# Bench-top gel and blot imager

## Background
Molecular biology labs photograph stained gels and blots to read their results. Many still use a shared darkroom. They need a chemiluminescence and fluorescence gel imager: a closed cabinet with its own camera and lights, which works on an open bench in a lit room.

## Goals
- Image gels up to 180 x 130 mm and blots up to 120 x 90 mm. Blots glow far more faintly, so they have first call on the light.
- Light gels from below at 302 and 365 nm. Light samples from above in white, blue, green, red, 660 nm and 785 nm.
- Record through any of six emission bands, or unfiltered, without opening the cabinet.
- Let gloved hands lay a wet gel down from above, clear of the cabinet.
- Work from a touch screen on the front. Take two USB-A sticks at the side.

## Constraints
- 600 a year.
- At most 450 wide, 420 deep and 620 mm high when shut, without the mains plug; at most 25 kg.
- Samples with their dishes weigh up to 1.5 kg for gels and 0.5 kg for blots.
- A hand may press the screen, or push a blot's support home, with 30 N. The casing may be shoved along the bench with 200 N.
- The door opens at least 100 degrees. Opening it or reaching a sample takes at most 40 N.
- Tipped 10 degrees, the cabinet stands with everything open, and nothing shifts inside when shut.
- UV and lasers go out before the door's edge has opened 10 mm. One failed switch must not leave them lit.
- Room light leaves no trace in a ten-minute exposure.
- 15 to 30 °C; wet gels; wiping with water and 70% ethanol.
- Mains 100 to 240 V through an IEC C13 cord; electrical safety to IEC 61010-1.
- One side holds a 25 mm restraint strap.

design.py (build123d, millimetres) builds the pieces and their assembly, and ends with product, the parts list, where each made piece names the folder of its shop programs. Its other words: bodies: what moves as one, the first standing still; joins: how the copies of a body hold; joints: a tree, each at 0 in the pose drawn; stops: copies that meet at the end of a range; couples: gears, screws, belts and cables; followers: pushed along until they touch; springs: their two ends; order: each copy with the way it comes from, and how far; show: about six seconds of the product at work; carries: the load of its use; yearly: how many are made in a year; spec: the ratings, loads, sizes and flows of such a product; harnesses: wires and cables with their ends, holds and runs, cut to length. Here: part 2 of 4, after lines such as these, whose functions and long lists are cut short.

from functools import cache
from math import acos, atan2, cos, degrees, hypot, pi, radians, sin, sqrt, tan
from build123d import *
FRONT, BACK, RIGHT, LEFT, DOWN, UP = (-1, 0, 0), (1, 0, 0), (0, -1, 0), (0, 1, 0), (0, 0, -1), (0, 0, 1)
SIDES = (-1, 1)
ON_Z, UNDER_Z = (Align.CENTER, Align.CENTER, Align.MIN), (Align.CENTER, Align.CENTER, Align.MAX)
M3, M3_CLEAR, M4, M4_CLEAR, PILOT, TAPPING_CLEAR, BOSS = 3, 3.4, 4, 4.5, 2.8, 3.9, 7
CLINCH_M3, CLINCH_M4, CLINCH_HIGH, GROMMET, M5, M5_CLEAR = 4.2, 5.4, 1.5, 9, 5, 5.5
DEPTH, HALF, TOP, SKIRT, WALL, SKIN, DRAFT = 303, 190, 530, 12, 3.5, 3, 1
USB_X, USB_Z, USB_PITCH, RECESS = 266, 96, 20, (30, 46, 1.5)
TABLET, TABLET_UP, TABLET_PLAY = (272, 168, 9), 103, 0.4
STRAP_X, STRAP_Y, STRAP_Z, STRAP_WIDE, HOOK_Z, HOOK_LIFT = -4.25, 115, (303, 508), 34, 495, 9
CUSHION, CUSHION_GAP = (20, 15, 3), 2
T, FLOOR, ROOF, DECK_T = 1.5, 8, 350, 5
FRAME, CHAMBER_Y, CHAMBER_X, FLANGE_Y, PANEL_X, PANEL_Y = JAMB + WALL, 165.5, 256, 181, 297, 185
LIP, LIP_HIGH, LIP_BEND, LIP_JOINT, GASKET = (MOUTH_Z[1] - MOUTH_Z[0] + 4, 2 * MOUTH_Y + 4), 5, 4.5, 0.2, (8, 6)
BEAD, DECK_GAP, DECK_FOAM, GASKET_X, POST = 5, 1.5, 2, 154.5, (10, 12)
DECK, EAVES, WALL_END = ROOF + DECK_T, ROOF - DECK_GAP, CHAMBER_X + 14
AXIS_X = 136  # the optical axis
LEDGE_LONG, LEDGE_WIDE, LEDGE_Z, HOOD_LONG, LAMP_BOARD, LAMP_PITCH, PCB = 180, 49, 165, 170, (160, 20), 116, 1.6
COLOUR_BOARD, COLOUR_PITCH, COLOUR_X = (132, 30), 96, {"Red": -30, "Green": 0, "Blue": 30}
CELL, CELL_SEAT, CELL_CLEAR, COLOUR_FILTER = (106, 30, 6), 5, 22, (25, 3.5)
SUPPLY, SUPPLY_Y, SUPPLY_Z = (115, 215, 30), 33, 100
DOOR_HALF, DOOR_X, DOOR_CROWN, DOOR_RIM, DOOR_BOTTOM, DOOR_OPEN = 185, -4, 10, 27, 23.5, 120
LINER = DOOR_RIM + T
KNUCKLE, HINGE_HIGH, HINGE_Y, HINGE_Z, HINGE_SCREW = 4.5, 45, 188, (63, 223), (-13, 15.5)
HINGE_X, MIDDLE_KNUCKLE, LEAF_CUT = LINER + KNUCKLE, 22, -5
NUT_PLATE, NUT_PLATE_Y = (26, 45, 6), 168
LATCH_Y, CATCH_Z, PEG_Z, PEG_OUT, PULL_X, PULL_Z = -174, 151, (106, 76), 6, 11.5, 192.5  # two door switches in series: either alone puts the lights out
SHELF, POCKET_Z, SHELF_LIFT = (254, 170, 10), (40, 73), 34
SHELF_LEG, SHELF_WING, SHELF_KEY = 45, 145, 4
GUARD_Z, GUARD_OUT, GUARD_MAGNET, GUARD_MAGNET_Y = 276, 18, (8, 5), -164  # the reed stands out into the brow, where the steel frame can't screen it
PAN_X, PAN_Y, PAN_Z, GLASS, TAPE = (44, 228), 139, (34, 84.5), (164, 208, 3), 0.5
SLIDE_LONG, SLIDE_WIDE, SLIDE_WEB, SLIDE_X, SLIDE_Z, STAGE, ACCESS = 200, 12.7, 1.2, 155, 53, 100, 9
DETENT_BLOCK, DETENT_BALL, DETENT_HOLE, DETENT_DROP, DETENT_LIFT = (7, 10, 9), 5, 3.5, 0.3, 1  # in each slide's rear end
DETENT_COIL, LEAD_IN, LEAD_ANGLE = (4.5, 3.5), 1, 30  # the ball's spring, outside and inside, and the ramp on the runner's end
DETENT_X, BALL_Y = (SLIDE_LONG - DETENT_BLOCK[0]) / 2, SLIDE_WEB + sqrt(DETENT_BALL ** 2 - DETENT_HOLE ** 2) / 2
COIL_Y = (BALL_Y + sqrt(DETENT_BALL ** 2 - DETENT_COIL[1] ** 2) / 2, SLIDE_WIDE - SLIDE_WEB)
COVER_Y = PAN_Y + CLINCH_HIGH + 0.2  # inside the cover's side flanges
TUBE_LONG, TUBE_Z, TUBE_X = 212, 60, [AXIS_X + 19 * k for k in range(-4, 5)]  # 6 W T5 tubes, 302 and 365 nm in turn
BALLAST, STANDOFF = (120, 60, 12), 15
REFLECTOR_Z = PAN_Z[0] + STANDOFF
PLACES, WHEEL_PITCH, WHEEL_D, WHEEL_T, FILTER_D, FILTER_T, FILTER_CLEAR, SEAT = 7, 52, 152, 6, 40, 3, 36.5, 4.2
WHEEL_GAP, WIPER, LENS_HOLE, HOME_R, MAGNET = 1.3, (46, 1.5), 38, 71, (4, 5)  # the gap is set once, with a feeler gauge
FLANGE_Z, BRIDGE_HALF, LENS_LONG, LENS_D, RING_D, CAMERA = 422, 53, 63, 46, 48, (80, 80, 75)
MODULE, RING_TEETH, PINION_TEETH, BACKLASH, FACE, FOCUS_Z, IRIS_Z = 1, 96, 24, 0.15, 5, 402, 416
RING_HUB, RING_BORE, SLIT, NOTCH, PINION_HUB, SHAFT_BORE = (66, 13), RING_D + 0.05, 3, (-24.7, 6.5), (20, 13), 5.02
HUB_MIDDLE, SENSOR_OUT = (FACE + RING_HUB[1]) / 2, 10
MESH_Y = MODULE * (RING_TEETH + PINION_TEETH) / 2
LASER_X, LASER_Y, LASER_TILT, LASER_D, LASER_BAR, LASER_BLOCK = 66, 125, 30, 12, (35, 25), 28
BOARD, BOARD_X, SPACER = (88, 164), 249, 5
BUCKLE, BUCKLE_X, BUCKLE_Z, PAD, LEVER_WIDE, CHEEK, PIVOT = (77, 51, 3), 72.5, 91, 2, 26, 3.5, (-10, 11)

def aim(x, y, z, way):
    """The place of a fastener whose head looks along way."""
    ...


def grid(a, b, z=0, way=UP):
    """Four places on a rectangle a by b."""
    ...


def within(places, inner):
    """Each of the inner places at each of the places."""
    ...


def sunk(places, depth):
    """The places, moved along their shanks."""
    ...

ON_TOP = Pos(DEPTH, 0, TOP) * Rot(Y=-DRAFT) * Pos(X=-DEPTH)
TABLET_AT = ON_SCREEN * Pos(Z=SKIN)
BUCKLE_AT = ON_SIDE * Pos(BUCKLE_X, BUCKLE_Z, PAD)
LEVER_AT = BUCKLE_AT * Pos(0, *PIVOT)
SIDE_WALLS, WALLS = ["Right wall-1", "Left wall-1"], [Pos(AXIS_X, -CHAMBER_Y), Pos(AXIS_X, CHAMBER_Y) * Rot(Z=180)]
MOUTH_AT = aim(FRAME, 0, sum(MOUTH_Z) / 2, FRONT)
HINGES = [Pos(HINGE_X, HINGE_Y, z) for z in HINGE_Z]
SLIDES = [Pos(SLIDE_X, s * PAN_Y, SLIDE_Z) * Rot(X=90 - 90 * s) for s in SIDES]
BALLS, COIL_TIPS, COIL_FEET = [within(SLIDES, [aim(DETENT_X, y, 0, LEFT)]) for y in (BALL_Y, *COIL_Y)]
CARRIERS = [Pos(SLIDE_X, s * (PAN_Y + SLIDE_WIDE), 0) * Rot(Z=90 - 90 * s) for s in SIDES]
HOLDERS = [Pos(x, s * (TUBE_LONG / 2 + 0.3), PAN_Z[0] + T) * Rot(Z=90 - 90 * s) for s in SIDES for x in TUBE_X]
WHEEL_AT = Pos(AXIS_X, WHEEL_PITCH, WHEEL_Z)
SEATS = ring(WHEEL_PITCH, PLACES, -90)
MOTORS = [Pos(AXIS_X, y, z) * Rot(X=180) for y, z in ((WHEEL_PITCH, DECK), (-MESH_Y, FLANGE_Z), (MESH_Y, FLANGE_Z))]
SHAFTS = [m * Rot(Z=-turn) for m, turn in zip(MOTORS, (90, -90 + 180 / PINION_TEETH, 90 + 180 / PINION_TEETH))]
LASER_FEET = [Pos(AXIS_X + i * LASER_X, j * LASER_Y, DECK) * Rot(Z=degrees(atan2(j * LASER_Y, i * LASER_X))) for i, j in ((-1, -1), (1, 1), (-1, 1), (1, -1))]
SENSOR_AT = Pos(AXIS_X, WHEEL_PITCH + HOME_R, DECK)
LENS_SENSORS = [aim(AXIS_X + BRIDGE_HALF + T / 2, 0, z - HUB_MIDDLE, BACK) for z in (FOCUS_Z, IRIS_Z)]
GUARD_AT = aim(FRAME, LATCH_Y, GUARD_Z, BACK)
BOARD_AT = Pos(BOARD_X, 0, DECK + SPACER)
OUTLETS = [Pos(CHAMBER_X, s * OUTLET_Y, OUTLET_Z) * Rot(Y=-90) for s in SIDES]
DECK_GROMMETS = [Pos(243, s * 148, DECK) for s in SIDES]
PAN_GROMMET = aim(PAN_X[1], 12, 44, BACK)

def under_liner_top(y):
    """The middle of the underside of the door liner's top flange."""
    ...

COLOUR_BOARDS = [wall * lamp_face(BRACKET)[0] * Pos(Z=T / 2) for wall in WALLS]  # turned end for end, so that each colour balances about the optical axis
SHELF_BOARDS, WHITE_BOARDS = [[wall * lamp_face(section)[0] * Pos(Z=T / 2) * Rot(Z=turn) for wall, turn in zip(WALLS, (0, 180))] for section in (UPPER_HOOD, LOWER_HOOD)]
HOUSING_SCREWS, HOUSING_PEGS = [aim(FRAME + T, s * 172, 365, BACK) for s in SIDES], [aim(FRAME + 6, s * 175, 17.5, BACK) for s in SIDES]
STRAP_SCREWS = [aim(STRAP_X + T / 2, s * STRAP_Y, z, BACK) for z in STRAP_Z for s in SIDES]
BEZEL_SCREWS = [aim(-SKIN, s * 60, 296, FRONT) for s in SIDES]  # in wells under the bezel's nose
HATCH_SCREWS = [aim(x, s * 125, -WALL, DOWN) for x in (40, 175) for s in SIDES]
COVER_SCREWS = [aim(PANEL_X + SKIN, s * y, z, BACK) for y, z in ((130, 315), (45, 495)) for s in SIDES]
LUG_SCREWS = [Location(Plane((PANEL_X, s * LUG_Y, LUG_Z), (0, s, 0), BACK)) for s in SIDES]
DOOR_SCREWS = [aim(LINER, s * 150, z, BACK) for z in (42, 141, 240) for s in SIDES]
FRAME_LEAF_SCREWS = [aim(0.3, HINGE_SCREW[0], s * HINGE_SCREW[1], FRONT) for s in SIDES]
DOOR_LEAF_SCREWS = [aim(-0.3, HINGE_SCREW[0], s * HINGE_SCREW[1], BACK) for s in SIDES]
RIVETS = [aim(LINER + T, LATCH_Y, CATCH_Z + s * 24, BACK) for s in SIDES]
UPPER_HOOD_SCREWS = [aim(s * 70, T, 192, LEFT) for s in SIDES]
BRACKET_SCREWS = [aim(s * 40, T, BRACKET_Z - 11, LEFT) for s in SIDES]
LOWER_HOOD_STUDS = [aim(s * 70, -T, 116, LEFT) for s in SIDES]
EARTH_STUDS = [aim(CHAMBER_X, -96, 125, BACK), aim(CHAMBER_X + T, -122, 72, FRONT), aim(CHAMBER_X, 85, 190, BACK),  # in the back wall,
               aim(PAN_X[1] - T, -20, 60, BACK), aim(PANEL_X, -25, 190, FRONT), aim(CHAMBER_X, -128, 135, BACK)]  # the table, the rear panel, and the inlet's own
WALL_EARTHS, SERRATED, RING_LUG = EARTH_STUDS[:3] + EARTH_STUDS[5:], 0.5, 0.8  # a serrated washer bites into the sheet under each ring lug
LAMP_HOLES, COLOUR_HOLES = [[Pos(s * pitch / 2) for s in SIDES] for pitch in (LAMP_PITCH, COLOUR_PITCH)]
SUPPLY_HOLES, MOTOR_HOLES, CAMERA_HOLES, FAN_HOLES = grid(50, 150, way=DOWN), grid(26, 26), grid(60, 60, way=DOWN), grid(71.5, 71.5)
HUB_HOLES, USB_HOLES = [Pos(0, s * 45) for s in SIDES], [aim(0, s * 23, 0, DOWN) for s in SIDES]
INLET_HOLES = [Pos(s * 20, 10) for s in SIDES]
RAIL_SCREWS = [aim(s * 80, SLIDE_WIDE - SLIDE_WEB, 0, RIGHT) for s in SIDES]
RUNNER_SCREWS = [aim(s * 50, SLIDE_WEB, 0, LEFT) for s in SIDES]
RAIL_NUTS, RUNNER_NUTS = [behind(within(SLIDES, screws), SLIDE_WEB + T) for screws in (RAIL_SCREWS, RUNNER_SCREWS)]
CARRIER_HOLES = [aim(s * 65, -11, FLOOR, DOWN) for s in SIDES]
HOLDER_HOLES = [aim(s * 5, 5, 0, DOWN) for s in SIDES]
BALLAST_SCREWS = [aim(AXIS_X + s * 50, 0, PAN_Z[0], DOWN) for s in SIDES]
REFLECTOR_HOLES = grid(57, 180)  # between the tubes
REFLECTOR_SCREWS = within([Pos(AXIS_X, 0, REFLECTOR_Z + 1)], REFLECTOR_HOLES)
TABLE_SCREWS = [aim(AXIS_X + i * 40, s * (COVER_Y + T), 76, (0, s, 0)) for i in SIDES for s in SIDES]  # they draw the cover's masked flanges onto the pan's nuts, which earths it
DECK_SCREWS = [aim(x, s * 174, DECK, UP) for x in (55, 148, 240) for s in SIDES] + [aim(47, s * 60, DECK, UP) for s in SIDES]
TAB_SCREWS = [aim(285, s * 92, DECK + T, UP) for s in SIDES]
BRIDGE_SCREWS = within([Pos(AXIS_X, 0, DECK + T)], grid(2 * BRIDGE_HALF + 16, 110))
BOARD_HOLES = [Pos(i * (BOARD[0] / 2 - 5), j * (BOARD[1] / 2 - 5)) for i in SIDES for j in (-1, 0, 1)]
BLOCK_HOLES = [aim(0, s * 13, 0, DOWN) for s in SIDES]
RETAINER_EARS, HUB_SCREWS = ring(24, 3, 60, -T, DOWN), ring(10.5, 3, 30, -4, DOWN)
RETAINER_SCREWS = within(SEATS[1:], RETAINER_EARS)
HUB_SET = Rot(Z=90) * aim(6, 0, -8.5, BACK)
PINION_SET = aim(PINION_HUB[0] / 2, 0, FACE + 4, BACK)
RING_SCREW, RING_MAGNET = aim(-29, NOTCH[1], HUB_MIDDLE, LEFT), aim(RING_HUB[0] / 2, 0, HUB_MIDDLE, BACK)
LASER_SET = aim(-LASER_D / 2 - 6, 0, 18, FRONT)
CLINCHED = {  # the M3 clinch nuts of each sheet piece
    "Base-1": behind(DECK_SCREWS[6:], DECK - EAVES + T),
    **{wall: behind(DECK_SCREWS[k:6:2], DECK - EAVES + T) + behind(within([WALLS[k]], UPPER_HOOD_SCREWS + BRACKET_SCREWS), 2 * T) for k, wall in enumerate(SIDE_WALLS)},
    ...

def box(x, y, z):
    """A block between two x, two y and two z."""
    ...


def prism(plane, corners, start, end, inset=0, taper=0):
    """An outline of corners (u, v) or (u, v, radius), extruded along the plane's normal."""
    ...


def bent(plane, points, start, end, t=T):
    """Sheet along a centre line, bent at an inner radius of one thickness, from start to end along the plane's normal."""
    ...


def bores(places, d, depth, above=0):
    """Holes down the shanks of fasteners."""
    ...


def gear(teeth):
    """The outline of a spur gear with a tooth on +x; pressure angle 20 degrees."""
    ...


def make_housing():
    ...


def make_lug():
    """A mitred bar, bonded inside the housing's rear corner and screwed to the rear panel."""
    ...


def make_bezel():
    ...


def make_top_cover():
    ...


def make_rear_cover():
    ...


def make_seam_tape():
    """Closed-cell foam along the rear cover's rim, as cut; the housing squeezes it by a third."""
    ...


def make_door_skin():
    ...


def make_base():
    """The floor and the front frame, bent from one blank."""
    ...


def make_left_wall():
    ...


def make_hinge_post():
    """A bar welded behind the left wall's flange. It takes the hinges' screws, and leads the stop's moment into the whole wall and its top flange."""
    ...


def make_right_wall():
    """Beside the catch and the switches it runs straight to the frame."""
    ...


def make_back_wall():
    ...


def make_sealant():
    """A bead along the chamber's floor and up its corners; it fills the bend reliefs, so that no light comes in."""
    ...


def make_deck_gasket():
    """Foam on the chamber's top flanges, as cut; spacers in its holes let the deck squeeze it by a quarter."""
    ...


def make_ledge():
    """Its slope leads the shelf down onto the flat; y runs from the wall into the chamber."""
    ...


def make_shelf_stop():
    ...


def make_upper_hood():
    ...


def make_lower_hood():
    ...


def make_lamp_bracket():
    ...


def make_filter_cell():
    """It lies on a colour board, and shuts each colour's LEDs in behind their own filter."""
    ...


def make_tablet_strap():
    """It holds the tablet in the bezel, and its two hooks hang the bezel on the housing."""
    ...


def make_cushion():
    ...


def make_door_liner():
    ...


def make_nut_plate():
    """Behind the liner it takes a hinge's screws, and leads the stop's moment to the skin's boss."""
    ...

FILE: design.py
def make_shelf_pocket():
    mid, face, side = LINER + T / 2, LINER + SHELF[2] + 1.7 + T / 2, SHELF[0] / 2 + 1 + T / 2
    with BuildPart() as part:
        add(bent(Plane.XY, [(mid, -side - 13), (mid, -side), (face, -side), (face, side), (mid, side), (mid, side + 13)], POCKET_Z[0] + 2, POCKET_Z[1]))
        add(bent(Plane.XZ, [(face, POCKET_Z[0] + 10), (face, POCKET_Z[0] - T / 2), (LINER + 0.5, POCKET_Z[0] - T / 2)], 4 - side, side - 4))
    return part.part


def make_blot_shelf():
    """Its legs stand on the ledges, and its front flange, the grip, keys it between them. The wings are wider than it can be set down off centre."""
    side, edge, top, key = SHELF[0] / 2 - T / 2, SHELF[1] + 3, SHELF[2] - T / 2, CHAMBER_Y - LEDGE_WIDE - 1
    plate = (SHELF[2] - T, SHELF[2])
    with BuildPart() as part:
        add([box((3 - side, side - 3), (0, SHELF[1]), plate), box((-SHELF_WING, SHELF_WING), (SHELF_LEG + 2, SHELF[1] - SHELF_LEG - 2), plate)])
        fillet([e for e in part.edges().filter_by(Axis.Z) if abs(e.center().X) > SHELF_WING - 1], 3)
        for y in (0, SHELF[1] - SHELF_LEG):
            add(bent(Plane.XZ, [(-side, 0), (-side, top), (side, top), (side, 0)], -y - SHELF_LEG, -y))
        add(bent(Plane.YZ, [(edge - 10, top), (edge, top), (edge, -SHELF_KEY)], -key, key))
        for s in SIDES:  # lead-ins
            add(prism(Plane.XZ, [(s * key, -SHELF_KEY), (s * key, 2 - SHELF_KEY), (s * (key - 2), -SHELF_KEY)], -edge - T, T - edge), mode=Mode.SUBTRACT)
    return part.part


def make_strike():
    with BuildPart() as part:
        with BuildSketch():
            RectangleRounded(11, 60, 2)
            with GridLocations(0, 48, 1, 2):
                Circle(1.55, mode=Mode.SUBTRACT)
        extrude(amount=T)
    return part.part


def frame_of(x, y, web, thick):
    with BuildPart() as part:
        with BuildSketch():
            RectangleRounded(x + 2 * web, y + 2 * web, 3)
            RectangleRounded(x, y, 2, mode=Mode.SUBTRACT)
        extrude(amount=thick)
    return part.part


def make_seal_lip():
    """A strip on edge round the chamber's mouth."""
    with BuildPart() as part:
        with BuildSketch():
            RectangleRounded(LIP[0] + T, LIP[1] + T, LIP_BEND + T / 2)
            RectangleRounded(LIP[0] - T, LIP[1] - T, LIP_BEND - T / 2, mode=Mode.SUBTRACT)
            Rectangle(LIP[0], LIP_JOINT, align=(Align.MAX, Align.CENTER), mode=Mode.SUBTRACT)
        extrude(amount=LIP_HIGH)
    return part.part


def make_door_gasket():
    """Soft open-cell foam of 3.5 kPa, as cut; the lip sinks a third into it."""
    return frame_of(LIP[0] - GASKET[0], LIP[1] - GASKET[0], *GASKET)


# ---------------------------------------------------------------- UV table

def make_table_pan():
    (x0, x1), (z0, z1), side = PAN_X, PAN_Z, PAN_Y - T / 2
    with BuildPart() as part:
        add(bent(Plane.XZ, [(x0 + T / 2, z1 - 2), (x0 + T / 2, z0 + T / 2), (x1 - T / 2, z0 + T / 2), (x1 - T / 2, z1 - 2)], 3 - side, side - 3))
        add(bent(Plane.YZ, [(-side, z1 - T), (-side, z0 + T / 2), (side, z0 + T / 2), (side, z1 - T)], x0 + 4, x1 - 4))
        for s in SIDES:  # finger tabs
            add(bent(Plane.XY, [(x0 + 10, s * side), (x0 + T / 2, s * side), (x0 + T / 2, s * (PAN_Y + 11))], SLIDE_Z - 8, SLIDE_Z + 8))
        fillet([e for e in part.edges().filter_by(Axis.X) if abs(e.center().Y) > PAN_Y + 10], 1.5)
        add(bores(BALLAST_SCREWS, M3_CLEAR, T) + bores(within(HOLDERS, HOLDER_HOLES), M3_CLEAR, 0, T) + bores(RUNNER_NUTS, CLINCH_M4, T), mode=Mode.SUBTRACT)
        add(bores(REFLECTOR_SCREWS + CLINCHED["Table pan-1"], CLINCH_M3, STANDOFF + 1) + bores(EARTH_STUDS[3:4], M4, 0, T) + bores([PAN_GROMMET], GROMMET, T), mode=Mode.SUBTRACT)
    return part.part


def make_table_cover():
    """All four flanges lap outside the pan, so that spills run off."""
    front, back, top, side, tab = PAN_X[0] - T / 2, PAN_X[1] + 0.3 + T / 2, PAN_Z[1] + T / 2, COVER_Y + T / 2, 50
    with BuildPart() as part:
        add(bent(Plane.XZ, [(front, top - 10), (front, top), (back, top), (back, top - 10)], 3 - side, side - 3))
        add(bent(Plane.YZ, [(-side, SLIDE_Z + 18.5), (-side, top), (side, top), (side, SLIDE_Z + 18.5)], front + 3, back - 3))
        add([box((AXIS_X + i * tab, AXIS_X + i * (tab + 2.5)), (s * (PAN_Y - 20), s * HALF), (0, 100)) for i in SIDES for s in SIDES], mode=Mode.SUBTRACT)
        with BuildSketch(Plane.XY.offset(top)):
            with Locations((AXIS_X, 0)):
                RectangleRounded(GLASS[0] + 2, GLASS[1] + 2, 2)
        extrude(amount=T, both=True, mode=Mode.SUBTRACT)
        add(bores(TABLE_SCREWS, M3_CLEAR, T), mode=Mode.SUBTRACT)
    return part.part


def make_glass_frame():
    """It carries the glass, floors the cover's four slots and lies on the pan's side walls."""
    with BuildPart() as part:
        with BuildSketch():
            RectangleRounded(PAN_X[1] - PAN_X[0] - 2 * T, 2 * PAN_Y, 1)
            RectangleRounded(GLASS[0] - 10, GLASS[1] - 8, 2, mode=Mode.SUBTRACT)
        extrude(amount=T)
    return part.part


def make_glass_tape():
    return frame_of(GLASS[0] - 8, GLASS[1] - 8, 4, TAPE)


def make_filter_glass():
    with BuildPart() as part:
        with BuildSketch():
            RectangleRounded(*GLASS[:2], 2)
        extrude(amount=GLASS[2])
    return part.part


def make_glass_sealant():
    """It fills the joint round the glass, and is struck off to a slope that can be wiped."""
    with BuildPart() as part:
        with BuildSketch():
            RectangleRounded(GLASS[0] + 2, GLASS[1] + 2, 2)
        extrude(amount=T)
        with BuildSketch(Plane.XY.offset(T)):
            RectangleRounded(GLASS[0] + 4.4, GLASS[1] + 4.4, 4.2)
        extrude(amount=TAPE + GLASS[2] - T, taper=45)
        with BuildSketch():
            RectangleRounded(*GLASS[:2], 2)
        extrude(amount=TAPE + GLASS[2], mode=Mode.SUBTRACT)
    return part.part


def make_reflector():
    with BuildPart() as part:
        add(bent(Plane.XZ, [(-89, 24), (-83, 0.5), (83, 0.5), (89, 24)], -100, 100, t=1))
        add(bores(REFLECTOR_HOLES, M3_CLEAR, 0, 1), mode=Mode.SUBTRACT)
    return part.part


def make_slide_carrier():
    with BuildPart() as part:
        add(bent(Plane.YZ, [(-19, FLOOR + 1.5 * T), (T / 2, FLOOR + 1.5 * T), (T / 2, SLIDE_Z + 17)], -SLIDE_LONG / 2 + 4, SLIDE_LONG / 2 - 4))
        rail, runner = [within([Pos(0, -SLIDE_WIDE, SLIDE_Z)], screws) for screws in (RAIL_SCREWS, RUNNER_SCREWS)]
        add(bores(CARRIER_HOLES, CLINCH_M3, 2 * T) + bores(rail, CLINCH_M4, 5) + bores(runner, ACCESS, 0, 20), mode=Mode.SUBTRACT)
    return part.part


# ---------------------------------------------------------------- Optics

def make_deck():
    half = [(FRAME + T + 0.5, FLANGE_Y, 2), (WALL_END, FLANGE_Y, 3), (WALL_END, 102, 3), (PANEL_X - 4, 102, 3)]
    with BuildPart() as part:
        add(prism(Plane.XY, half + [(x, -y, r) for x, y, r in half[::-1]], ROOF, DECK))
        with BuildSketch(Plane.XY.offset(ROOF)):
            with Locations(*[Pos(Z=-DECK) * p * Pos(X=-DECK_T / 2 * tan(radians(LASER_TILT))) for p in LASER_FEET]):
                SlotOverall(18, LASER_D + 1)
        extrude(amount=DECK_T, mode=Mode.SUBTRACT)
        add(bores([Pos(AXIS_X, 0, DECK)], LENS_HOLE, DECK_T) + bores([Pos(AXIS_X, WHEEL_PITCH, DECK)], 22.4, DECK_T), mode=Mode.SUBTRACT)
        add(bores(DECK_GROMMETS, GROMMET, DECK_T) + bores([SENSOR_AT], 8, DECK_T), mode=Mode.SUBTRACT)
        add(bores(DECK_SCREWS + within(LASER_FEET, BLOCK_HOLES), M3_CLEAR, DECK_T, DECK_T), mode=Mode.SUBTRACT)
        add(bores(BRIDGE_SCREWS + TAB_SCREWS + within([BOARD_AT], BOARD_HOLES), M3, 12), mode=Mode.SUBTRACT)
        with Locations(*sunk(within(MOTORS[:1], MOTOR_HOLES), -DECK_T)):
            CounterSinkHole(M3_CLEAR / 2, 3.4, DECK_T + 1, 90)
    return part.part


def make_bridge():
    """Close holes in its top centre the lens's neck and the motors' pilots, which sets the gears' mesh."""
    foot, top = DECK + T / 2, FLANGE_Z - T / 2
    half = [(BRIDGE_HALF + 14, foot), (BRIDGE_HALF, foot), (BRIDGE_HALF, top)]
    with BuildPart() as part:
        add(bent(Plane.XZ, [(AXIS_X + x, z) for x, z in half] + [(AXIS_X - x, z) for x, z in half[::-1]], -80, 80))
        add(bores([Pos(AXIS_X, 0, FLANGE_Z)], LENS_D + 0.3, T) + bores(MOTORS[1:], 22.2, 0, T) + bores(LENS_SENSORS, M5, T), mode=Mode.SUBTRACT)
        add(bores(BRIDGE_SCREWS + within(MOTORS[1:], MOTOR_HOLES) + within([Pos(AXIS_X, 0, FLANGE_Z)], CAMERA_HOLES), M3_CLEAR, T, T), mode=Mode.SUBTRACT)
    return part.part


def make_filter_wheel():
    """The seats open downward; the place under the lens at home stays empty."""
    with BuildPart() as part:
        Cylinder(WHEEL_D / 2, WHEEL_T, align=ON_Z)
        Hole(6)
        add(bores(SEATS, FILTER_CLEAR, 0, WHEEL_T) + bores(SEATS, FILTER_D + 0.4, 0, SEAT), mode=Mode.SUBTRACT)
        add(bores(RETAINER_SCREWS + HUB_SCREWS, M3, 12) + bores([Pos(0, HOME_R)], MAGNET[0] + 0.1, 0, MAGNET[1]), mode=Mode.SUBTRACT)
    return part.part


def make_retainer():
    """Each filter has its own, and is changed from below with the wheel in place."""
    ears = [tuple(p.position)[:2] for p in RETAINER_EARS]
    with BuildPart() as part:
        with BuildSketch():
            Circle(FILTER_D / 2 + 2)
            with Locations(*ears):
                Circle(4)
            Circle(FILTER_CLEAR / 2, mode=Mode.SUBTRACT)
            with Locations(*ears):
                Circle(M3_CLEAR / 2, mode=Mode.SUBTRACT)
        extrude(amount=-T)
    return part.part


def make_wheel_wiper():
    """Soft black felt round the lens hole, as cut. It brushes the wheel, so that no light passes behind the filter, and damps it."""
    with BuildPart() as part:
        Cylinder(WIPER[0] / 2, WIPER[1], align=UNDER_Z)
        Hole(LENS_HOLE / 2)
    return part.part


WHEEL_HUB = [(11.97, 5), (28, 0), (14, -4), (0, -13)]  # each diameter, and the z at which it starts


def make_wheel_hub():
    with BuildPart() as part:
        for (d, top), (_, bottom) in zip(WHEEL_HUB, WHEEL_HUB[1:]):
            with Locations((0, 0, top)):
                Cylinder(d / 2, top - bottom, align=UNDER_Z)
        Hole(SHAFT_BORE / 2)
        add(bores(HUB_SCREWS, M3_CLEAR, 4) + bores([HUB_SET], M3, 5, 2), mode=Mode.SUBTRACT)
    return part.part


def make_ring_gear():
    """A screw across the slit clamps it evenly on the lens's ring; the slit never comes into mesh."""
    with BuildPart() as part:
        extrude(gear(RING_TEETH), FACE, dir=UP)
        Cylinder(RING_HUB[0] / 2, RING_HUB[1], align=ON_Z)
        Hole(RING_BORE / 2)
        add(box((-MESH_Y, 0), (-SLIT / 2, SLIT / 2), (0, RING_HUB[1])), mode=Mode.SUBTRACT)
        add(prism(Plane.XY, [(*NOTCH, SLIT / 2), (NOTCH[0], 30), (-40, 30), (-40, NOTCH[1])], FACE, RING_HUB[1]), mode=Mode.SUBTRACT)
        add(bores([RING_SCREW], M3_CLEAR, NOTCH[1]) + bores([RING_SCREW], M3, 26) + bores([RING_MAGNET], MAGNET[0] + 0.1, MAGNET[1]), mode=Mode.SUBTRACT)
    return part.part


def make_pinion():
    with BuildPart() as part:
        extrude(gear(PINION_TEETH), FACE, dir=UP)
        Cylinder(PINION_HUB[0] / 2, PINION_HUB[1], align=ON_Z)
        Hole(SHAFT_BORE / 2)
        add(bores([PINION_SET], M3, 9, 2), mode=Mode.SUBTRACT)
    return part.part


def make_laser_block():
    """A mitred bar along the laser's axis, z."""
    with BuildPart() as part:
        with Locations((0, 0, LASER_BLOCK)):
            Box(LASER_BAR[1], LASER_BAR[0], 2 * LASER_BLOCK, align=UNDER_Z)
        split(bisect_by=Plane(Rot(Y=-LASER_TILT)))
        Hole((LASER_D + 0.03) / 2)
        add(bores(within([Rot(Y=-LASER_TILT)], BLOCK_HOLES), M3, 9, 1) + bores([LASER_SET], M3, 8, 1), mode=Mode.SUBTRACT)
    return part.part


def make_lens_seal():
    with BuildPart() as part:
        Cylinder(28, 6, align=ON_Z)
        Hole(LENS_HOLE / 2)
    return part.part


def board(size, holes):
    with BuildPart() as part:
        Box(*size, PCB, align=ON_Z)
        add(bores(holes, 3.2, 0, PCB), mode=Mode.SUBTRACT)
    return part.part


def make_control_board():
    return board(BOARD, BOARD_HOLES)


def make_colour_board():
    return board(COLOUR_BOARD, COLOUR_HOLES)


def make_shelf_board():
    return board(LAMP_BOARD, LAMP_HOLES)


def make_white_board():
    return board(LAMP_BOARD, LAMP_HOLES)


# ---------------------------------------------------------------- Strap buckle

BUCKLE_HOLES, LEVER_BORE = grid(58, 32.5), 4.2
CHEEK_OUTLINE = [(-20, 0), (-19, 19.5, 8), (17.5, 12, 2), (23, 0)]
LEVER_UNDER = [(-6.5, 0), (-5.5, -4), (-3, -6.3), (0.5, -7.2), (4, -5.5), (8, 0), (24, -1.5), (28.5, 0)]  # the cam, then the thumb lip
LEVER_TOP = [(28.4, 2.6, 0.8), (23.5, 1.2, 4), (-6.3, 8, 6)]


def make_buckle_pad():
    with BuildPart() as part:
        Box(BUCKLE[0] - 1, BUCKLE[1] - 1, PAD, align=UNDER_Z)
    return part.part


def buckle_moulding():
    with BuildPart() as part:
        with BuildSketch():
            RectangleRounded(*BUCKLE[:2], 1)
        extrude(amount=BUCKLE[2], taper=DRAFT)
        for s in SIDES:
            inner, outer = s * (LEVER_WIDE / 2 + 0.45), s * (LEVER_WIDE / 2 + 0.6 + CHEEK)
            add(prism(Plane.YZ, CHEEK_OUTLINE, -30, 30) & prism(Plane.XZ, [(inner, 0), (outer, 0), (outer - s * 0.25, 20), (inner + s * 0.25, 20)], -30, 30))
        add(bores(BUCKLE_HOLES, 4.5, 0, BUCKLE[2]), mode=Mode.SUBTRACT)
    return part.part


def make_buckle_plate():
    with BuildPart() as part:
        add(buckle_moulding())
        add(bores([aim(0, *PIVOT, BACK)], 3.9, 30, 30), mode=Mode.SUBTRACT)
    return part.part


def lever_room():
    """Two pockets; the rib between them carries the cam's peak across the whole strap."""
    half = LEVER_WIDE / 2 - 2.8
    across = prism(Plane.XZ, [(-half, -8), (half, -8), (half - 0.2, 8), (0.2 - half, 8)], -30, 30)
    return [prism(Plane.YZ, pocket, -20, 20) & across for pocket in ([(-3.6, -8), (-0.5, -8), (-0.7, 4), (-3.4, 4.6, 1.5)], [(1.5, -8), (18, -8), (18, -0.3), (1.7, 3.4)])]


def lever_moulding():
    half = LEVER_WIDE / 2
    with BuildPart() as part:
        add(prism(Plane.YZ, LEVER_UNDER + LEVER_TOP, -20, 20))
        add(prism(Plane.XZ, [(-half, -8), (half, -8), (half - 0.2, 8), (0.2 - half, 8)], -30, 30), mode=Mode.INTERSECT)
        add(lever_room(), mode=Mode.SUBTRACT)
    return part.part


def make_buckle_lever():
    """Its cam passes dead centre as it shuts on a 25 mm strap; two wave washers keep it where it is set."""
    with BuildPart() as part:
        add(lever_moulding())
        add(bores([aim(0, 0, 0, BACK)], LEVER_BORE, 30, 30), mode=Mode.SUBTRACT)
    return part.part


# ---------------------------------------------------------------- Bought parts

def turned(*steps, bore=0):
    """Cylinders (d, z0, z1) on one axis."""
    with BuildPart() as part:
        for d, z0, z1 in steps:
            with Locations((0, 0, z0)):
                Cylinder(d / 2, z1 - z0, align=ON_Z)
        if bore:
            Hole(bore / 2)
    return part.part


def pan_screw(d, long, head, high):
    with BuildPart() as part:
        add(turned((d, -long, 0), (head, 0, high)))
        fillet(part.edges().sort_by(Axis.Z)[-1], high / 2)
        with Locations(Pos(Z=high), Pos(Z=high) * Rot(Z=90)):
            Box(head / 2, head / 8, high, mode=Mode.SUBTRACT)
    return part.part


def countersunk_screw(d, long):
    with BuildPart() as part:
        add(turned((d, -long, 0)))
        Cone(d / 2, 1.12 * d, 0.62 * d, align=UNDER_Z)
        with BuildSketch():
            RegularPolygon(0.37 * d, 6)
        extrude(amount=-0.4 * d, mode=Mode.SUBTRACT)
    return part.part


def make_rivet():
    with BuildPart() as part:
        add(turned((3, -2 * T, 0), (5.2, 0, 1.8), (5.2, -2 * T - 1.8, -2 * T)))
        fillet(part.edges().sort_by(Axis.Z)[::len(part.edges()) - 1], 1.7)
    return part.part


def nut(d, across, high):
    with BuildPart() as part:
        with BuildSketch():
            RegularPolygon(across / 2, 6, major_radius=False)
            Circle(d / 2, mode=Mode.SUBTRACT)
        extrude(amount=high)
    return part.part


def unit(adds, cuts=()):
    """A bought unit's outside."""
    with BuildPart() as part:
        add(list(adds))
        if cuts:
            add(list(cuts), mode=Mode.SUBTRACT)
    return part.part


def centred(x, y, z0, z1, at=(0, 0)):
    return box((at[0] - x / 2, at[0] + x / 2), (at[1] - y / 2, at[1] + y / 2), (z0, z1))


def slide_member(y0, y1, half, end=0):
    """A member's outside, with its V races."""
    waist = [(y0, half - 1.5), ((y0 + y1) / 2, half), (y1, half - 1.5)]
    return prism(Plane.YZ, waist + [(y, -z) for y, z in waist[::-1]], -SLIDE_LONG / 2 - end, SLIDE_LONG / 2 + end)


def leaf(s, gaps, screws):
    """A leaf of the stock hinge, on the side s of its pin. The door's leaf has a nose that stops it."""
    with BuildPart() as part:
        with BuildSketch():
            Circle(KNUCKLE)
            Polygon((s * 0.3, 0), (s * 0.3, -19), (s * KNUCKLE, -19), (s * KNUCKLE, 0), align=None)
            if s < 0:
                with Locations(Rot(Z=DOOR_OPEN)):
                    Polygon((0, LEAF_CUT), (KNUCKLE, LEAF_CUT), (KNUCKLE, 0), (0, 0), align=None)
        extrude(amount=HINGE_HIGH / 2, dir=UP, both=True)
        fillet(part.edges().filter_by(Axis.X).group_by(Axis.Y)[0], 4)
        add([box((-10, 10), (LEAF_CUT, 10), z) for z in gaps], mode=Mode.SUBTRACT)
        with Locations(*screws):
            CounterSinkHole(M4_CLEAR / 2, 4.5, KNUCKLE, 90)
    return part.part


def make_frame_leaf():
    return leaf(1, [(s * (MIDDLE_KNUCKLE / 2 - 0.2), s * HINGE_HIGH) for s in SIDES], FRAME_LEAF_SCREWS)


def make_door_leaf():
    return leaf(-1, [(-MIDDLE_KNUCKLE / 2, MIDDLE_KNUCKLE / 2)], DOOR_LEAF_SCREWS)


def make_slide_rail():
    """35 mm series: M4 low heads lie inside each member, and are reached through holes in the others."""
    seat, bore = BALL_Y - DETENT_DROP, DETENT_BALL + 0.06
    with BuildPart() as part:
        add(slide_member(2.9, SLIDE_WIDE, 17.5))
        add([slide_member(1.4, 9.2, 14.1, 1), slide_member(8, SLIDE_WIDE - SLIDE_WEB, 12, 1)], mode=Mode.SUBTRACT)
        add(bores(RAIL_SCREWS, M4_CLEAR, 2) + bores(RUNNER_SCREWS, ACCESS, 0, 20), mode=Mode.SUBTRACT)
        with Locations((DETENT_X, COIL_Y[1])):  # the detent's block reaches into the runner's channel
            Box(*DETENT_BLOCK, align=(Align.CENTER, Align.MAX, Align.CENTER))
        with Locations(aim(DETENT_X, seat, 0, LEFT)):  # the bore's lip keeps the ball in when the runner has left
            Sphere(bore / 2, mode=Mode.SUBTRACT)
            Cylinder(bore / 2, COIL_Y[1] - seat, align=ON_Z, mode=Mode.SUBTRACT)
    return part.part


def make_slide_middle():
    """It ends at the detent's block."""
    rear = box((SLIDE_LONG / 2 - DETENT_BLOCK[0], SLIDE_LONG), (0, SLIDE_WIDE), (-20, 20))
    return unit([slide_member(1.5, 9.1, 14)], [slide_member(-0.1, 5.6, 9.6, 1), rear, *bores(RAIL_SCREWS + RUNNER_SCREWS, ACCESS, 0, 20)])


def make_slide_runner():
    """As the table goes in, a ramp on its end lifts the detent's ball, which drops into a hole in its web."""
    rear = SLIDE_LONG / 2
    ramp = [(rear, SLIDE_WEB), (rear - LEAD_IN, SLIDE_WEB), (rear, SLIDE_WEB - LEAD_IN * tan(radians(LEAD_ANGLE)))]
    return unit([slide_member(0, 5.5, 9.5)], [slide_member(SLIDE_WEB, 6, 7, 1), *bores(RUNNER_SCREWS, M4_CLEAR, 2), *bores(RAIL_SCREWS, ACCESS, 0, 20),
                *bores([aim(DETENT_X, SLIDE_WEB, 0, LEFT)], DETENT_HOLE, SLIDE_WEB), prism(Plane.XY, ramp, -DETENT_BALL / 2, DETENT_BALL / 2)])

def make_tube():
    """T5, with G5 pins 4.75 apart."""
    pins = bores([Pos(s * 4.75 / 2) for s in SIDES], 2.35, TUBE_LONG / 2 + 7, TUBE_LONG / 2 + 7)
    return unit([turned((15.5, -TUBE_LONG / 2, TUBE_LONG / 2)), *pins])


def make_tube_holder():
    """G5: the pins drop through the slot and turn a quarter onto their contacts."""
    high = TUBE_Z - PAN_Z[0] - T
    body = prism(Plane.XZ, [(-9, 0), (9, 0), (9, high + 9, 8), (-9, high + 9, 8)], -10, 0)
    return unit([body], [*bores([aim(0, 0, high, RIGHT)], 7.1, 8), box((-1.3, 1.3), (0, 8), (high, high + 10)), *bores(HOLDER_HOLES, M3, 8)])


def make_motor():
    body = prism(Plane.XY, [(i * 17.5, j * 17.5, 3) for i, j in ((-1, -1), (1, -1), (1, 1), (-1, 1))], -34, 0)
    return unit([body, turned((22, 0, 2))], [turned((5.06, -30, 2)), *bores(MOTOR_HOLES, M3, 4.5)])


def make_motor_shaft():
    return unit([turned((5, -30, 24))], [box((2, 3), (-3, 3), (5, 24))])


def make_lens():
    """C-mount male, 25.4 x 0.794, its shoulder at z = 0; the rings turn on its waist."""
    waist = (FOCUS_Z - FLANGE_Z - 19, IRIS_Z - FLANGE_Z)
    between = (FOCUS_Z - FLANGE_Z + 0.1, IRIS_Z - FLANGE_Z - RING_HUB[1] - 0.1)
    return unit([turned((25.4, 0, 4), (LENS_D, waist[1] + 0.1, 0), (42, waist[0] - 1, waist[1] + 1), (LENS_D, *between), (LENS_D, -LENS_LONG, waist[0] - 0.1))],
            [turned((36, -LENS_LONG, 2 - LENS_LONG))])


def make_camera():
    """C-mount female, 17.526 from its face to the sensor."""
    grooves = [box((-45, 45), (y - 2, y + 2), (CAMERA[2] - 28, CAMERA[2] - 8)) for y in range(-32, 33, 8)]
    sockets = [box((31, 41), (11, 19), (16.5, 23.5)), *bores([aim(40, -15, 20, BACK)], 6, 10)]
    return unit([centred(*CAMERA[:2], 0, CAMERA[2])], [turned((25.4, 0, 10), (23, 0, 17.526)), *bores(CAMERA_HOLES, M3, 6), *grooves, *sockets])


def make_tablet():
    x, y, z = TABLET
    body = prism(Plane.XY, [(i * x / 2, j * y / 2, 8) for i, j in ((-1, -1), (1, -1), (1, 1), (-1, 1))], 0, z)
    button = prism(Plane.YZ, [(42, 3, 1), (58, 3, 1), (58, 6.5, 1), (42, 6.5, 1)], -x / 2 - 0.2, -x / 2 + 1)
    return unit([body, button], [centred(9, 3.2, 2, z, (70, 0))])


def make_catch():
    face = LINER + T - FRAME
    barbs = prism(Plane.XZ, [(-15.5, -T), (15.5, -T), (14.9, -T - 3), (-14.9, -T - 3)], -2, 2)
    return unit([centred(38, 10, 0, 4.5), centred(29.8, 7.8, -16, 0), barbs, *[centred(26, 1.2, 4, -face, (0, s * 2)) for s in SIDES]])


def make_door_switch():
    with BuildPart() as part:
        add([centred(22, 12, -T - 26, -T), turned((9.4, -T, 0))])
        Cone(5.2, 4.5, 2, align=ON_Z)
        add(turned((7.6, -20, 2)), mode=Mode.SUBTRACT)
    return part.part


def make_plunger():
    with BuildPart() as part:
        add(turned((7.5, -16, FRAME - LINER)))
        fillet(part.edges().sort_by(Axis.Z)[-1], 2)
    return part.part


def make_outlet():
    barbs = prism(Plane.XZ, [(-8, -T), (8, -T), (7.4, -T - 3), (-7.4, -T - 3)], -2, 2)
    return unit([centred(18, 9, 0, 4), centred(14.8, 6.8, -14, 0), barbs], [centred(4.2, 4.2, -6, 4, (k * 4.6, 0)) for k in (-1, 0, 1)])


def make_usb_sockets():
    """Two USB-A mouths for plugs of 12 x 4.5."""
    at = [(0, s * USB_PITCH / 2) for s in SIDES]
    shells = unit([centred(14, 54, -2.5, 0), centred(16, 34, -15, 0), *[centred(14.4, 7, 0, T + 0.5, a) for a in at]],
            [*[centred(12.5, 5.1, -9, 5, a) for a in at], *bores(USB_HOLES, M3_CLEAR, 0, 3)])
    return unit([shells, *[centred(11.1, 1.8, -10, T, (0, y + 1)) for _, y in at]])


def make_inlet():
    """IEC C14 with fuse drawer and rocker."""
    body = unit([centred(48, 52, 0, 2.5, (0, 10)), centred(27, 47, -20, 0, (0, 10)), centred(16, 10, 2, 5.5, (0, 26))],
            [centred(24.5, 16.5, -14.5, 3), *bores(INLET_HOLES, M3_CLEAR, 0, 3)])
    return unit([body, *[centred(2, 4, -15, z, at) for z, at in ((-2.5, (-7, -2)), (0.5, (0, 2)), (-2.5, (7, -2)))]])


def make_mains_plug():
    """IEC C13 with its grip and bend relief."""
    with BuildPart() as part:
        half = [(12, -14.5), (12, 3), (13, 3), (13, 13, 8), (9, 22, 5), (11.5, 26), (11.5, 28.5)]
        add(prism(Plane.XZ, half + [(-c[0], *c[1:]) for c in half[::-1]], -8, 8))
        add(prism(Plane.XY, [(-12, -9.5, 3), (12, -9.5, 3), (12, 9.5, 3), (-12, 9.5, 3)], 26, 28.5))
        add([centred(12, 17, z, z + 0.8) for z in (15, 17, 19, 21)])
        with Locations((0, 0, 28.5)):
            Cone(6.3, 5.2, 18, align=ON_Z)
        for k, z in enumerate((32, 35.5, 39, 42.5)):
            with Locations(*[Rot(Z=90 * k + a) * Pos(6.5, 0, z) for a in (0, 180)]):
                Box(6, 14, 1.5, mode=Mode.SUBTRACT)
        add([centred(2.2, 4.2, -15, 2, at) for at in ((-7, -2), (0, 2), (7, -2))], mode=Mode.SUBTRACT)
    return part.part


def make_supply():
    return unit([centred(*SUPPLY[:2], 0, SUPPLY[2])], [box((-40, 40), (-SUPPLY[1] / 2, 14 - SUPPLY[1] / 2), (18, 31)), *bores(SUPPLY_HOLES, M4, 6)])


def make_hub():
    """Its third USB-A port and its RJ45 socket show through the rear panel."""
    return unit([centred(44, 110, -24, 0)], [centred(5.1, 12.5, -9, 0, (0, -14)), centred(9, 12, -14, 0, (0, 12)), *bores(HUB_HOLES, M3, 6)])


def make_fan():
    with BuildPart() as part:
        add(centred(80, 80, -15, 0))
        add([turned((76, -15, 0)), *bores(FAN_HOLES, 4.3, 15)], mode=Mode.SUBTRACT)
        add([turned((30, -15, 0)), centred(78, 4, -2, 0), centred(4, 78, -2, 0)])
        with PolarLocations(25, 7), Locations(Pos(Z=-8.5) * Rot(X=30)):
            Box(23, 16, 1)
    return part.part


def make_excitation_filter():
    """The filter covers the blue row; the frame is open over the white one."""
    rows = [centred(LAMP_PITCH - 10, 8, 0, high, (0, y)) for y, high in ((5, 2), (-5, 4))]
    return unit([centred(LAMP_PITCH + 8, LAMP_BOARD[1], 0, 4)], [*rows, *bores(LAMP_HOLES, M3_CLEAR, 0, 4)])


def make_clamp_screw():
    with BuildPart() as part:
        add(turned((M3, -16, 0), (5.5, 0, 3)))
        with BuildSketch(Plane.XY.offset(3)):
            RegularPolygon(1.25, 6, major_radius=False)
        extrude(amount=-1.6, mode=Mode.SUBTRACT)
    return part.part


def make_tie_mount():
    return unit([centred(12.5, 12.5, 0, 1), centred(5, 7, 0, 3.5)], [centred(3, 8, 1, 2.3)])


def grommet(sheet):
    return turned((GROMMET + 2, 0, 2), (GROMMET, -sheet, 0), (GROMMET + 1, -sheet - 2, -sheet), bore=4.2)


if __name__ == "__main__":
    here = Location()
    m3x5, m3x6, m3x8, m3x10, m3x12 = (pan_screw(3, long, 5.6, 2.4) for long in (5, 6, 8, 10, 12))
    m4x6, slide_screw, fan_screw = pan_screw(4, 6, 8, 3.1), pan_screw(4, 5, 7.6, 2.2), pan_screw(5, 12, 8, 2)
    m4x12, m4x16, motor_screw = countersunk_screw(4, 12), countersunk_screw(4, 16), countersunk_screw(3, 8)
    tapping, long_tapping = (pan_screw(3.5, long, 6.6, 2.9) for long in (16, 25))
    clinch3, clinch4 = turned((4.2, -0.9, 0), (6.3, 0, CLINCH_HIGH), bore=3), turned((5.4, -0.9, 0), (7.9, 0, 2), bore=4)
    stud, nut4, lock_nut, tie_mount = turned((4, 0, 12)), nut(4, 7, 3.2), nut(4, 7, 5), make_tie_mount()
    lug, cushion, nut_plate, wave_washer = make_lug(), make_cushion(), make_nut_plate(), turned((9, 0, 0.5), bore=4.3)
    rivet, laser_set, clamp_screw, buckle_pin = make_rivet(), turned((3, -6, 0)), make_clamp_screw(), turned((4, 0, 36))
    magnet, lens_sensor, fine_nut = turned((MAGNET[0], 0, MAGNET[1])), turned((M5, RING_HUB[0] / 2 + 1.5 - BRIDGE_HALF - T / 2, SENSOR_OUT)), nut(M5, 8, 2.5)
    serrated, deck_spacer, retainer = turned((8, 0, SERRATED), bore=4.3), turned((6, 0, DECK_GAP), bore=3.2), make_retainer()
    bracket, cell, colour_filter = make_lamp_bracket(), make_filter_cell(), turned((COLOUR_FILTER[0], -COLOUR_FILTER[1], 0))
    foot, standoff, spacer = turned((20, -8, 0)), turned((4.2, 0, STANDOFF), bore=3), turned((6, -SPACER, 0), bore=3.2)
    laser, glass_filter, o_ring = turned((LASER_D, -6, 34)), turned((FILTER_D, 0, FILTER_T)), Solid.make_torus(19.25, 0.75)
    ledge, upper_hood, lower_hood, carrier, strap = make_ledge(), make_upper_hood(), make_lower_hood(), make_slide_carrier(), make_tablet_strap()
    colour_board, shelf_board, white_board, excitation_filter = make_colour_board(), make_shelf_board(), make_white_board(), make_excitation_filter()
    frame_leaf, door_leaf, rail, middle, runner = make_frame_leaf(), make_door_leaf(), make_slide_rail(), make_slide_middle(), make_slide_runner()
    detent_ball, detent_spring = Solid.make_sphere(DETENT_BALL / 2), turned((DETENT_COIL[0], 0, COIL_Y[1] - COIL_Y[0]), bore=DETENT_COIL[1])
    tube, holder, motor, shaft, outlet = make_tube(), make_tube_holder(), make_motor(), make_motor_shaft(), make_outlet()
    ring_gear, pinion, laser_block, deck_grommet = make_ring_gear(), make_pinion(), make_laser_block(), grommet(DECK_T)
    door_switch, plunger = make_door_switch(), make_plunger()
    on_latch = lambda z: Pos(FRAME, LATCH_Y, z) * Rot(Y=-90)
    on_axis = lambda z: Pos(AXIS_X, 0, z)
    in_cells = lambda colour: within(COLOUR_BOARDS, [Pos(COLOUR_X[colour], 0, PCB + CELL_SEAT)])
    assembly = Compound(children=[
        here * make_housing(),  # Housing-1
        *[p * Pos(Z=-T) * Rot(Y=DRAFT) * lug for p in LUG_SCREWS],  # Housing lug
        *[p * m3x8 for p in LUG_SCREWS],  # Lug screw
        here * make_bezel(),  # Bezel-1
        ON_TOP * make_top_cover(),  # Top cover-1
        here * make_rear_cover(),  # Rear cover-1
        here * make_seam_tape(),  # Seam tape-1
        TABLET_AT * make_tablet(),  # Tablet-1
        *[Pos(Y=s * STRAP_Y) * strap for s in SIDES],  # Tablet strap
        *[TABLET_AT * Pos(i * STRAP_Y, j * 62, TABLET[2] + CUSHION_GAP) * cushion for i in SIDES for j in SIDES],  # Tablet cushion
        *[p * tapping for p in STRAP_SCREWS],  # Strap screw
        *[p * tapping for p in BEZEL_SCREWS],  # Bezel screw
        *[ON_TOP * p * tapping for p in HATCH_SCREWS],  # Top cover screw
        *[p * long_tapping for p in HOUSING_SCREWS],  # Housing screw
        *[p * m3x6 for p in COVER_SCREWS],  # Rear cover screw
        BUCKLE_AT * make_buckle_pad(),  # Buckle pad-1
        BUCKLE_AT * make_buckle_plate(),  # Buckle plate-1
        LEVER_AT * make_buckle_lever(),  # Buckle lever-1
        LEVER_AT * aim(-18, 0, 0, BACK) * buckle_pin,  # Buckle pin-1
        *[LEVER_AT * aim(s * LEVER_WIDE / 2, 0, 0, (s, 0, 0)) * wave_washer for s in SIDES],  # Buckle washer
        here * make_base(),  # Base-1
        here * make_right_wall(),  # Right wall-1
        here * make_left_wall(),  # Left wall-1
        here * make_back_wall(),  # Back wall-1
        here * make_hinge_post(),  # Hinge post-1
        here * make_sealant(),  # Seam sealant-1
        *[p * clinch3 for places in CLINCHED.values() for p in places],  # Clinch nut
        *[Pos(x, s * 150, FLOOR) * foot for x in (FRAME + 14, PANEL_X - 16) for s in SIDES],  # Foot
        *[p * ledge for p in WALLS],  # Ledge
        Pos(CHAMBER_X, 0, LEDGE_Z - 4) * make_shelf_stop(),  # Shelf stop-1
        *[p * upper_hood for p in WALLS],  # Upper hood
        *[p * m3x6 for p in within(WALLS, UPPER_HOOD_SCREWS)],  # Hood screw
        *[p * lower_hood for p in WALLS],  # Lower hood
        *[p * stud for p in within(WALLS, LOWER_HOOD_STUDS)],  # Hood stud
        *[p * nut4 for p in sunk(within(WALLS, LOWER_HOOD_STUDS), -2 * T)],  # Hood nut
        *[p * bracket for p in WALLS],  # Lamp bracket
        *[p * m3x6 for p in within(WALLS, BRACKET_SCREWS)],  # Bracket screw
        *[p * colour_board for p in COLOUR_BOARDS],  # Colour LED board
        *[p * Pos(Z=PCB) * cell for p in COLOUR_BOARDS],  # Filter cell
        *[p * colour_filter for p in in_cells("Red")],  # Red filter
        *[p * colour_filter for p in in_cells("Green")],  # Green filter
        *[p * colour_filter for p in in_cells("Blue")],  # Blue filter
        *[p * m3x12 for p in sunk(within(COLOUR_BOARDS, COLOUR_HOLES), -PCB - CELL[2])],  # Colour board screw
        *[p * shelf_board for p in SHELF_BOARDS],  # Shelf LED board
        *[p * m3x5 for p in sunk(within(SHELF_BOARDS, LAMP_HOLES), -PCB)],  # Shelf board screw
        *[p * white_board for p in WHITE_BOARDS],  # White LED board
        *[p * Pos(Z=PCB) * excitation_filter for p in WHITE_BOARDS],  # Excitation filter
        *[p * m3x10 for p in sunk(within(WHITE_BOARDS, LAMP_HOLES), -PCB - 4)],  # White board screw
        *[p * stud for p in EARTH_STUDS],  # Earth stud
        *[p * serrated for p in sunk(EARTH_STUDS, -T)],  # Earth washer
        *[p * lock_nut for p in sunk(EARTH_STUDS, -T - SERRATED - RING_LUG)],  # Earth nut
        *[p * outlet for p in OUTLETS],  # Chamber outlet
        MOUTH_AT * make_seal_lip(),  # Seal lip-1
        MOUTH_AT * Pos(Z=FRAME - LINER - GASKET[1]) * make_door_gasket(),  # Door gasket-1
        on_latch(CATCH_Z) * make_catch(),  # Magnet catch-1
        *[on_latch(z) * door_switch for z in PEG_Z],  # Door switch
        *[on_latch(z) * plunger for z in PEG_Z],  # Switch plunger
        GUARD_AT * Pos(Z=-GUARD_OUT) * turned((M5, 0, 25)),  # Guard switch-1
        GUARD_AT * Pos(Z=2 * T) * fine_nut,  # Guard nut-1
        under_liner_top(GUARD_MAGNET_Y) * turned((GUARD_MAGNET[0], 0, GUARD_MAGNET[1])),  # Guard magnet-1
        *[p * frame_leaf for p in HINGES],  # Frame leaf
        *[p * m4x16 for p in within(HINGES, FRAME_LEAF_SCREWS)],  # Frame leaf screw
        here * make_door_skin(),  # Door skin-1
        here * make_door_liner(),  # Door liner-1
        *[p * long_tapping for p in DOOR_SCREWS],  # Door screw
        *[Location(Plane((DOOR_RIM, NUT_PLATE_Y, z), LEFT, FRONT)) * nut_plate for z in HINGE_Z],  # Nut plate
        *[p * door_leaf for p in HINGES],  # Door leaf
        *[p * m4x12 for p in within(HINGES, DOOR_LEAF_SCREWS)],  # Door leaf screw
        Location(Plane((LINER, LATCH_Y, CATCH_Z), LEFT, BACK)) * make_strike(),  # Strike-1
        *[p * rivet for p in RIVETS],  # Strike rivet
        here * make_shelf_pocket(),  # Shelf pocket-1
        Location(Plane((LINER + 0.2 + SHELF[2], 0, POCKET_Z[0]), RIGHT, FRONT)) * make_blot_shelf(),  # Blot shelf-1
        *[p * carrier for p in CARRIERS],  # Slide carrier
        *[p * m3x6 for p in within(CARRIERS, CARRIER_HOLES)],  # Carrier screw
        *[p * rail for p in SLIDES],  # Slide rail
        *[p * middle for p in SLIDES],  # Slide middle
        *[p * runner for p in SLIDES],  # Slide runner
        *[p * detent_ball for p in BALLS],  # Detent ball
        *[p * detent_spring for p in COIL_TIPS],  # Detent spring
        *[p * slide_screw for p in within(SLIDES, RAIL_SCREWS)],  # Rail screw
        *[p * clinch4 for p in RAIL_NUTS],  # Rail clinch nut
        *[p * slide_screw for p in within(SLIDES, RUNNER_SCREWS)],  # Runner screw
        *[p * clinch4 for p in RUNNER_NUTS],  # Runner clinch nut
        here * make_table_pan(),  # Table pan-1
        PAN_GROMMET * grommet(T),  # Table grommet-1
        on_axis(PAN_Z[0] + T) * unit([centred(*BALLAST[:2], 0, BALLAST[2])], bores([aim(s * 50, 0, 0, DOWN) for s in SIDES], M3, 6)),  # Ballast-1
        *[p * m3x6 for p in BALLAST_SCREWS],  # Ballast screw
        *[p * holder for p in HOLDERS],  # Tube holder
        *[p * m3x8 for p in sunk(within(HOLDERS, HOLDER_HOLES), -T)],  # Holder screw
        *[p * standoff for p in sunk(REFLECTOR_SCREWS, STANDOFF + 1)],  # Reflector standoff
        on_axis(REFLECTOR_Z) * make_reflector(),  # Reflector-1
        *[p * m3x6 for p in REFLECTOR_SCREWS],  # Reflector screw
        *[Pos(x, 0, TUBE_Z) * Rot(X=90) * tube for x in TUBE_X[::2]],  # UV tube 302
        *[Pos(x, 0, TUBE_Z) * Rot(X=90) * tube for x in TUBE_X[1::2]],  # UV tube 365
        here * make_table_cover(),  # Table cover-1
        on_axis(PAN_Z[1] - T) * make_glass_frame(),  # Glass frame-1
        on_axis(PAN_Z[1]) * make_glass_tape(),  # Glass tape-1
        on_axis(PAN_Z[1] + TAPE) * make_filter_glass(),  # Filter glass-1
        on_axis(PAN_Z[1]) * make_glass_sealant(),  # Glass sealant-1
        *[p * m3x6 for p in TABLE_SCREWS],  # Table screw
        here * make_deck(),  # Deck-1
        Pos(GASKET_X, 0, EAVES) * make_deck_gasket(),  # Deck gasket-1
        *[p * deck_spacer for p in sunk(DECK_SCREWS, DECK - EAVES)],  # Deck spacer
        *[p * m3x10 for p in DECK_SCREWS],  # Deck screw
        *[p * deck_grommet for p in DECK_GROMMETS],  # Deck grommet
        *[p * motor for p in MOTORS],  # Stepper motor
        *[p * shaft for p in SHAFTS],  # Stepper shaft
        *[p * motor_screw for p in sunk(within(MOTORS[:1], MOTOR_HOLES), -DECK_T)],  # Wheel motor screw
        *[p * m3x5 for p in sunk(within(MOTORS[1:], MOTOR_HOLES), -T)],  # Lens motor screw
        WHEEL_AT * make_filter_wheel(),  # Filter wheel-1
        on_axis(ROOF) * make_wheel_wiper(),  # Wheel wiper-1
        *[WHEEL_AT * p * retainer for p in SEATS[1:]],  # Retainer
        WHEEL_AT * make_wheel_hub(),  # Wheel hub-1
        *[WHEEL_AT * p * Pos(Z=SEAT - FILTER_T) * glass_filter for p in SEATS[1:]],  # Emission filter
        *[WHEEL_AT * p * Pos(Z=(SEAT - FILTER_T) / 2) * o_ring for p in SEATS[1:]],  # Filter O-ring
        *[WHEEL_AT * p * m3x6 for p in RETAINER_SCREWS],  # Retainer screw
        *[WHEEL_AT * p * m3x8 for p in HUB_SCREWS],  # Wheel hub screw
        WHEEL_AT * HUB_SET * turned((3, -4, 0)),  # Wheel set screw-1
        WHEEL_AT * Pos(0, HOME_R) * magnet,  # Home magnet-1
        SENSOR_AT * turned((8, -DECK_T, 25)),  # Home sensor-1
        SENSOR_AT * nut(8, 13, 4),  # Sensor nut-1
        on_axis(DECK) * make_lens_seal(),  # Lens seal-1
        here * make_bridge(),  # Camera bridge-1
        *[p * m3x6 for p in BRIDGE_SCREWS],  # Bridge screw
        on_axis(FLANGE_Z) * make_camera(),  # Camera-1
        *[on_axis(FLANGE_Z - T) * p * m3x6 for p in CAMERA_HOLES],  # Camera screw
        on_axis(FLANGE_Z) * make_lens(),  # Lens-1
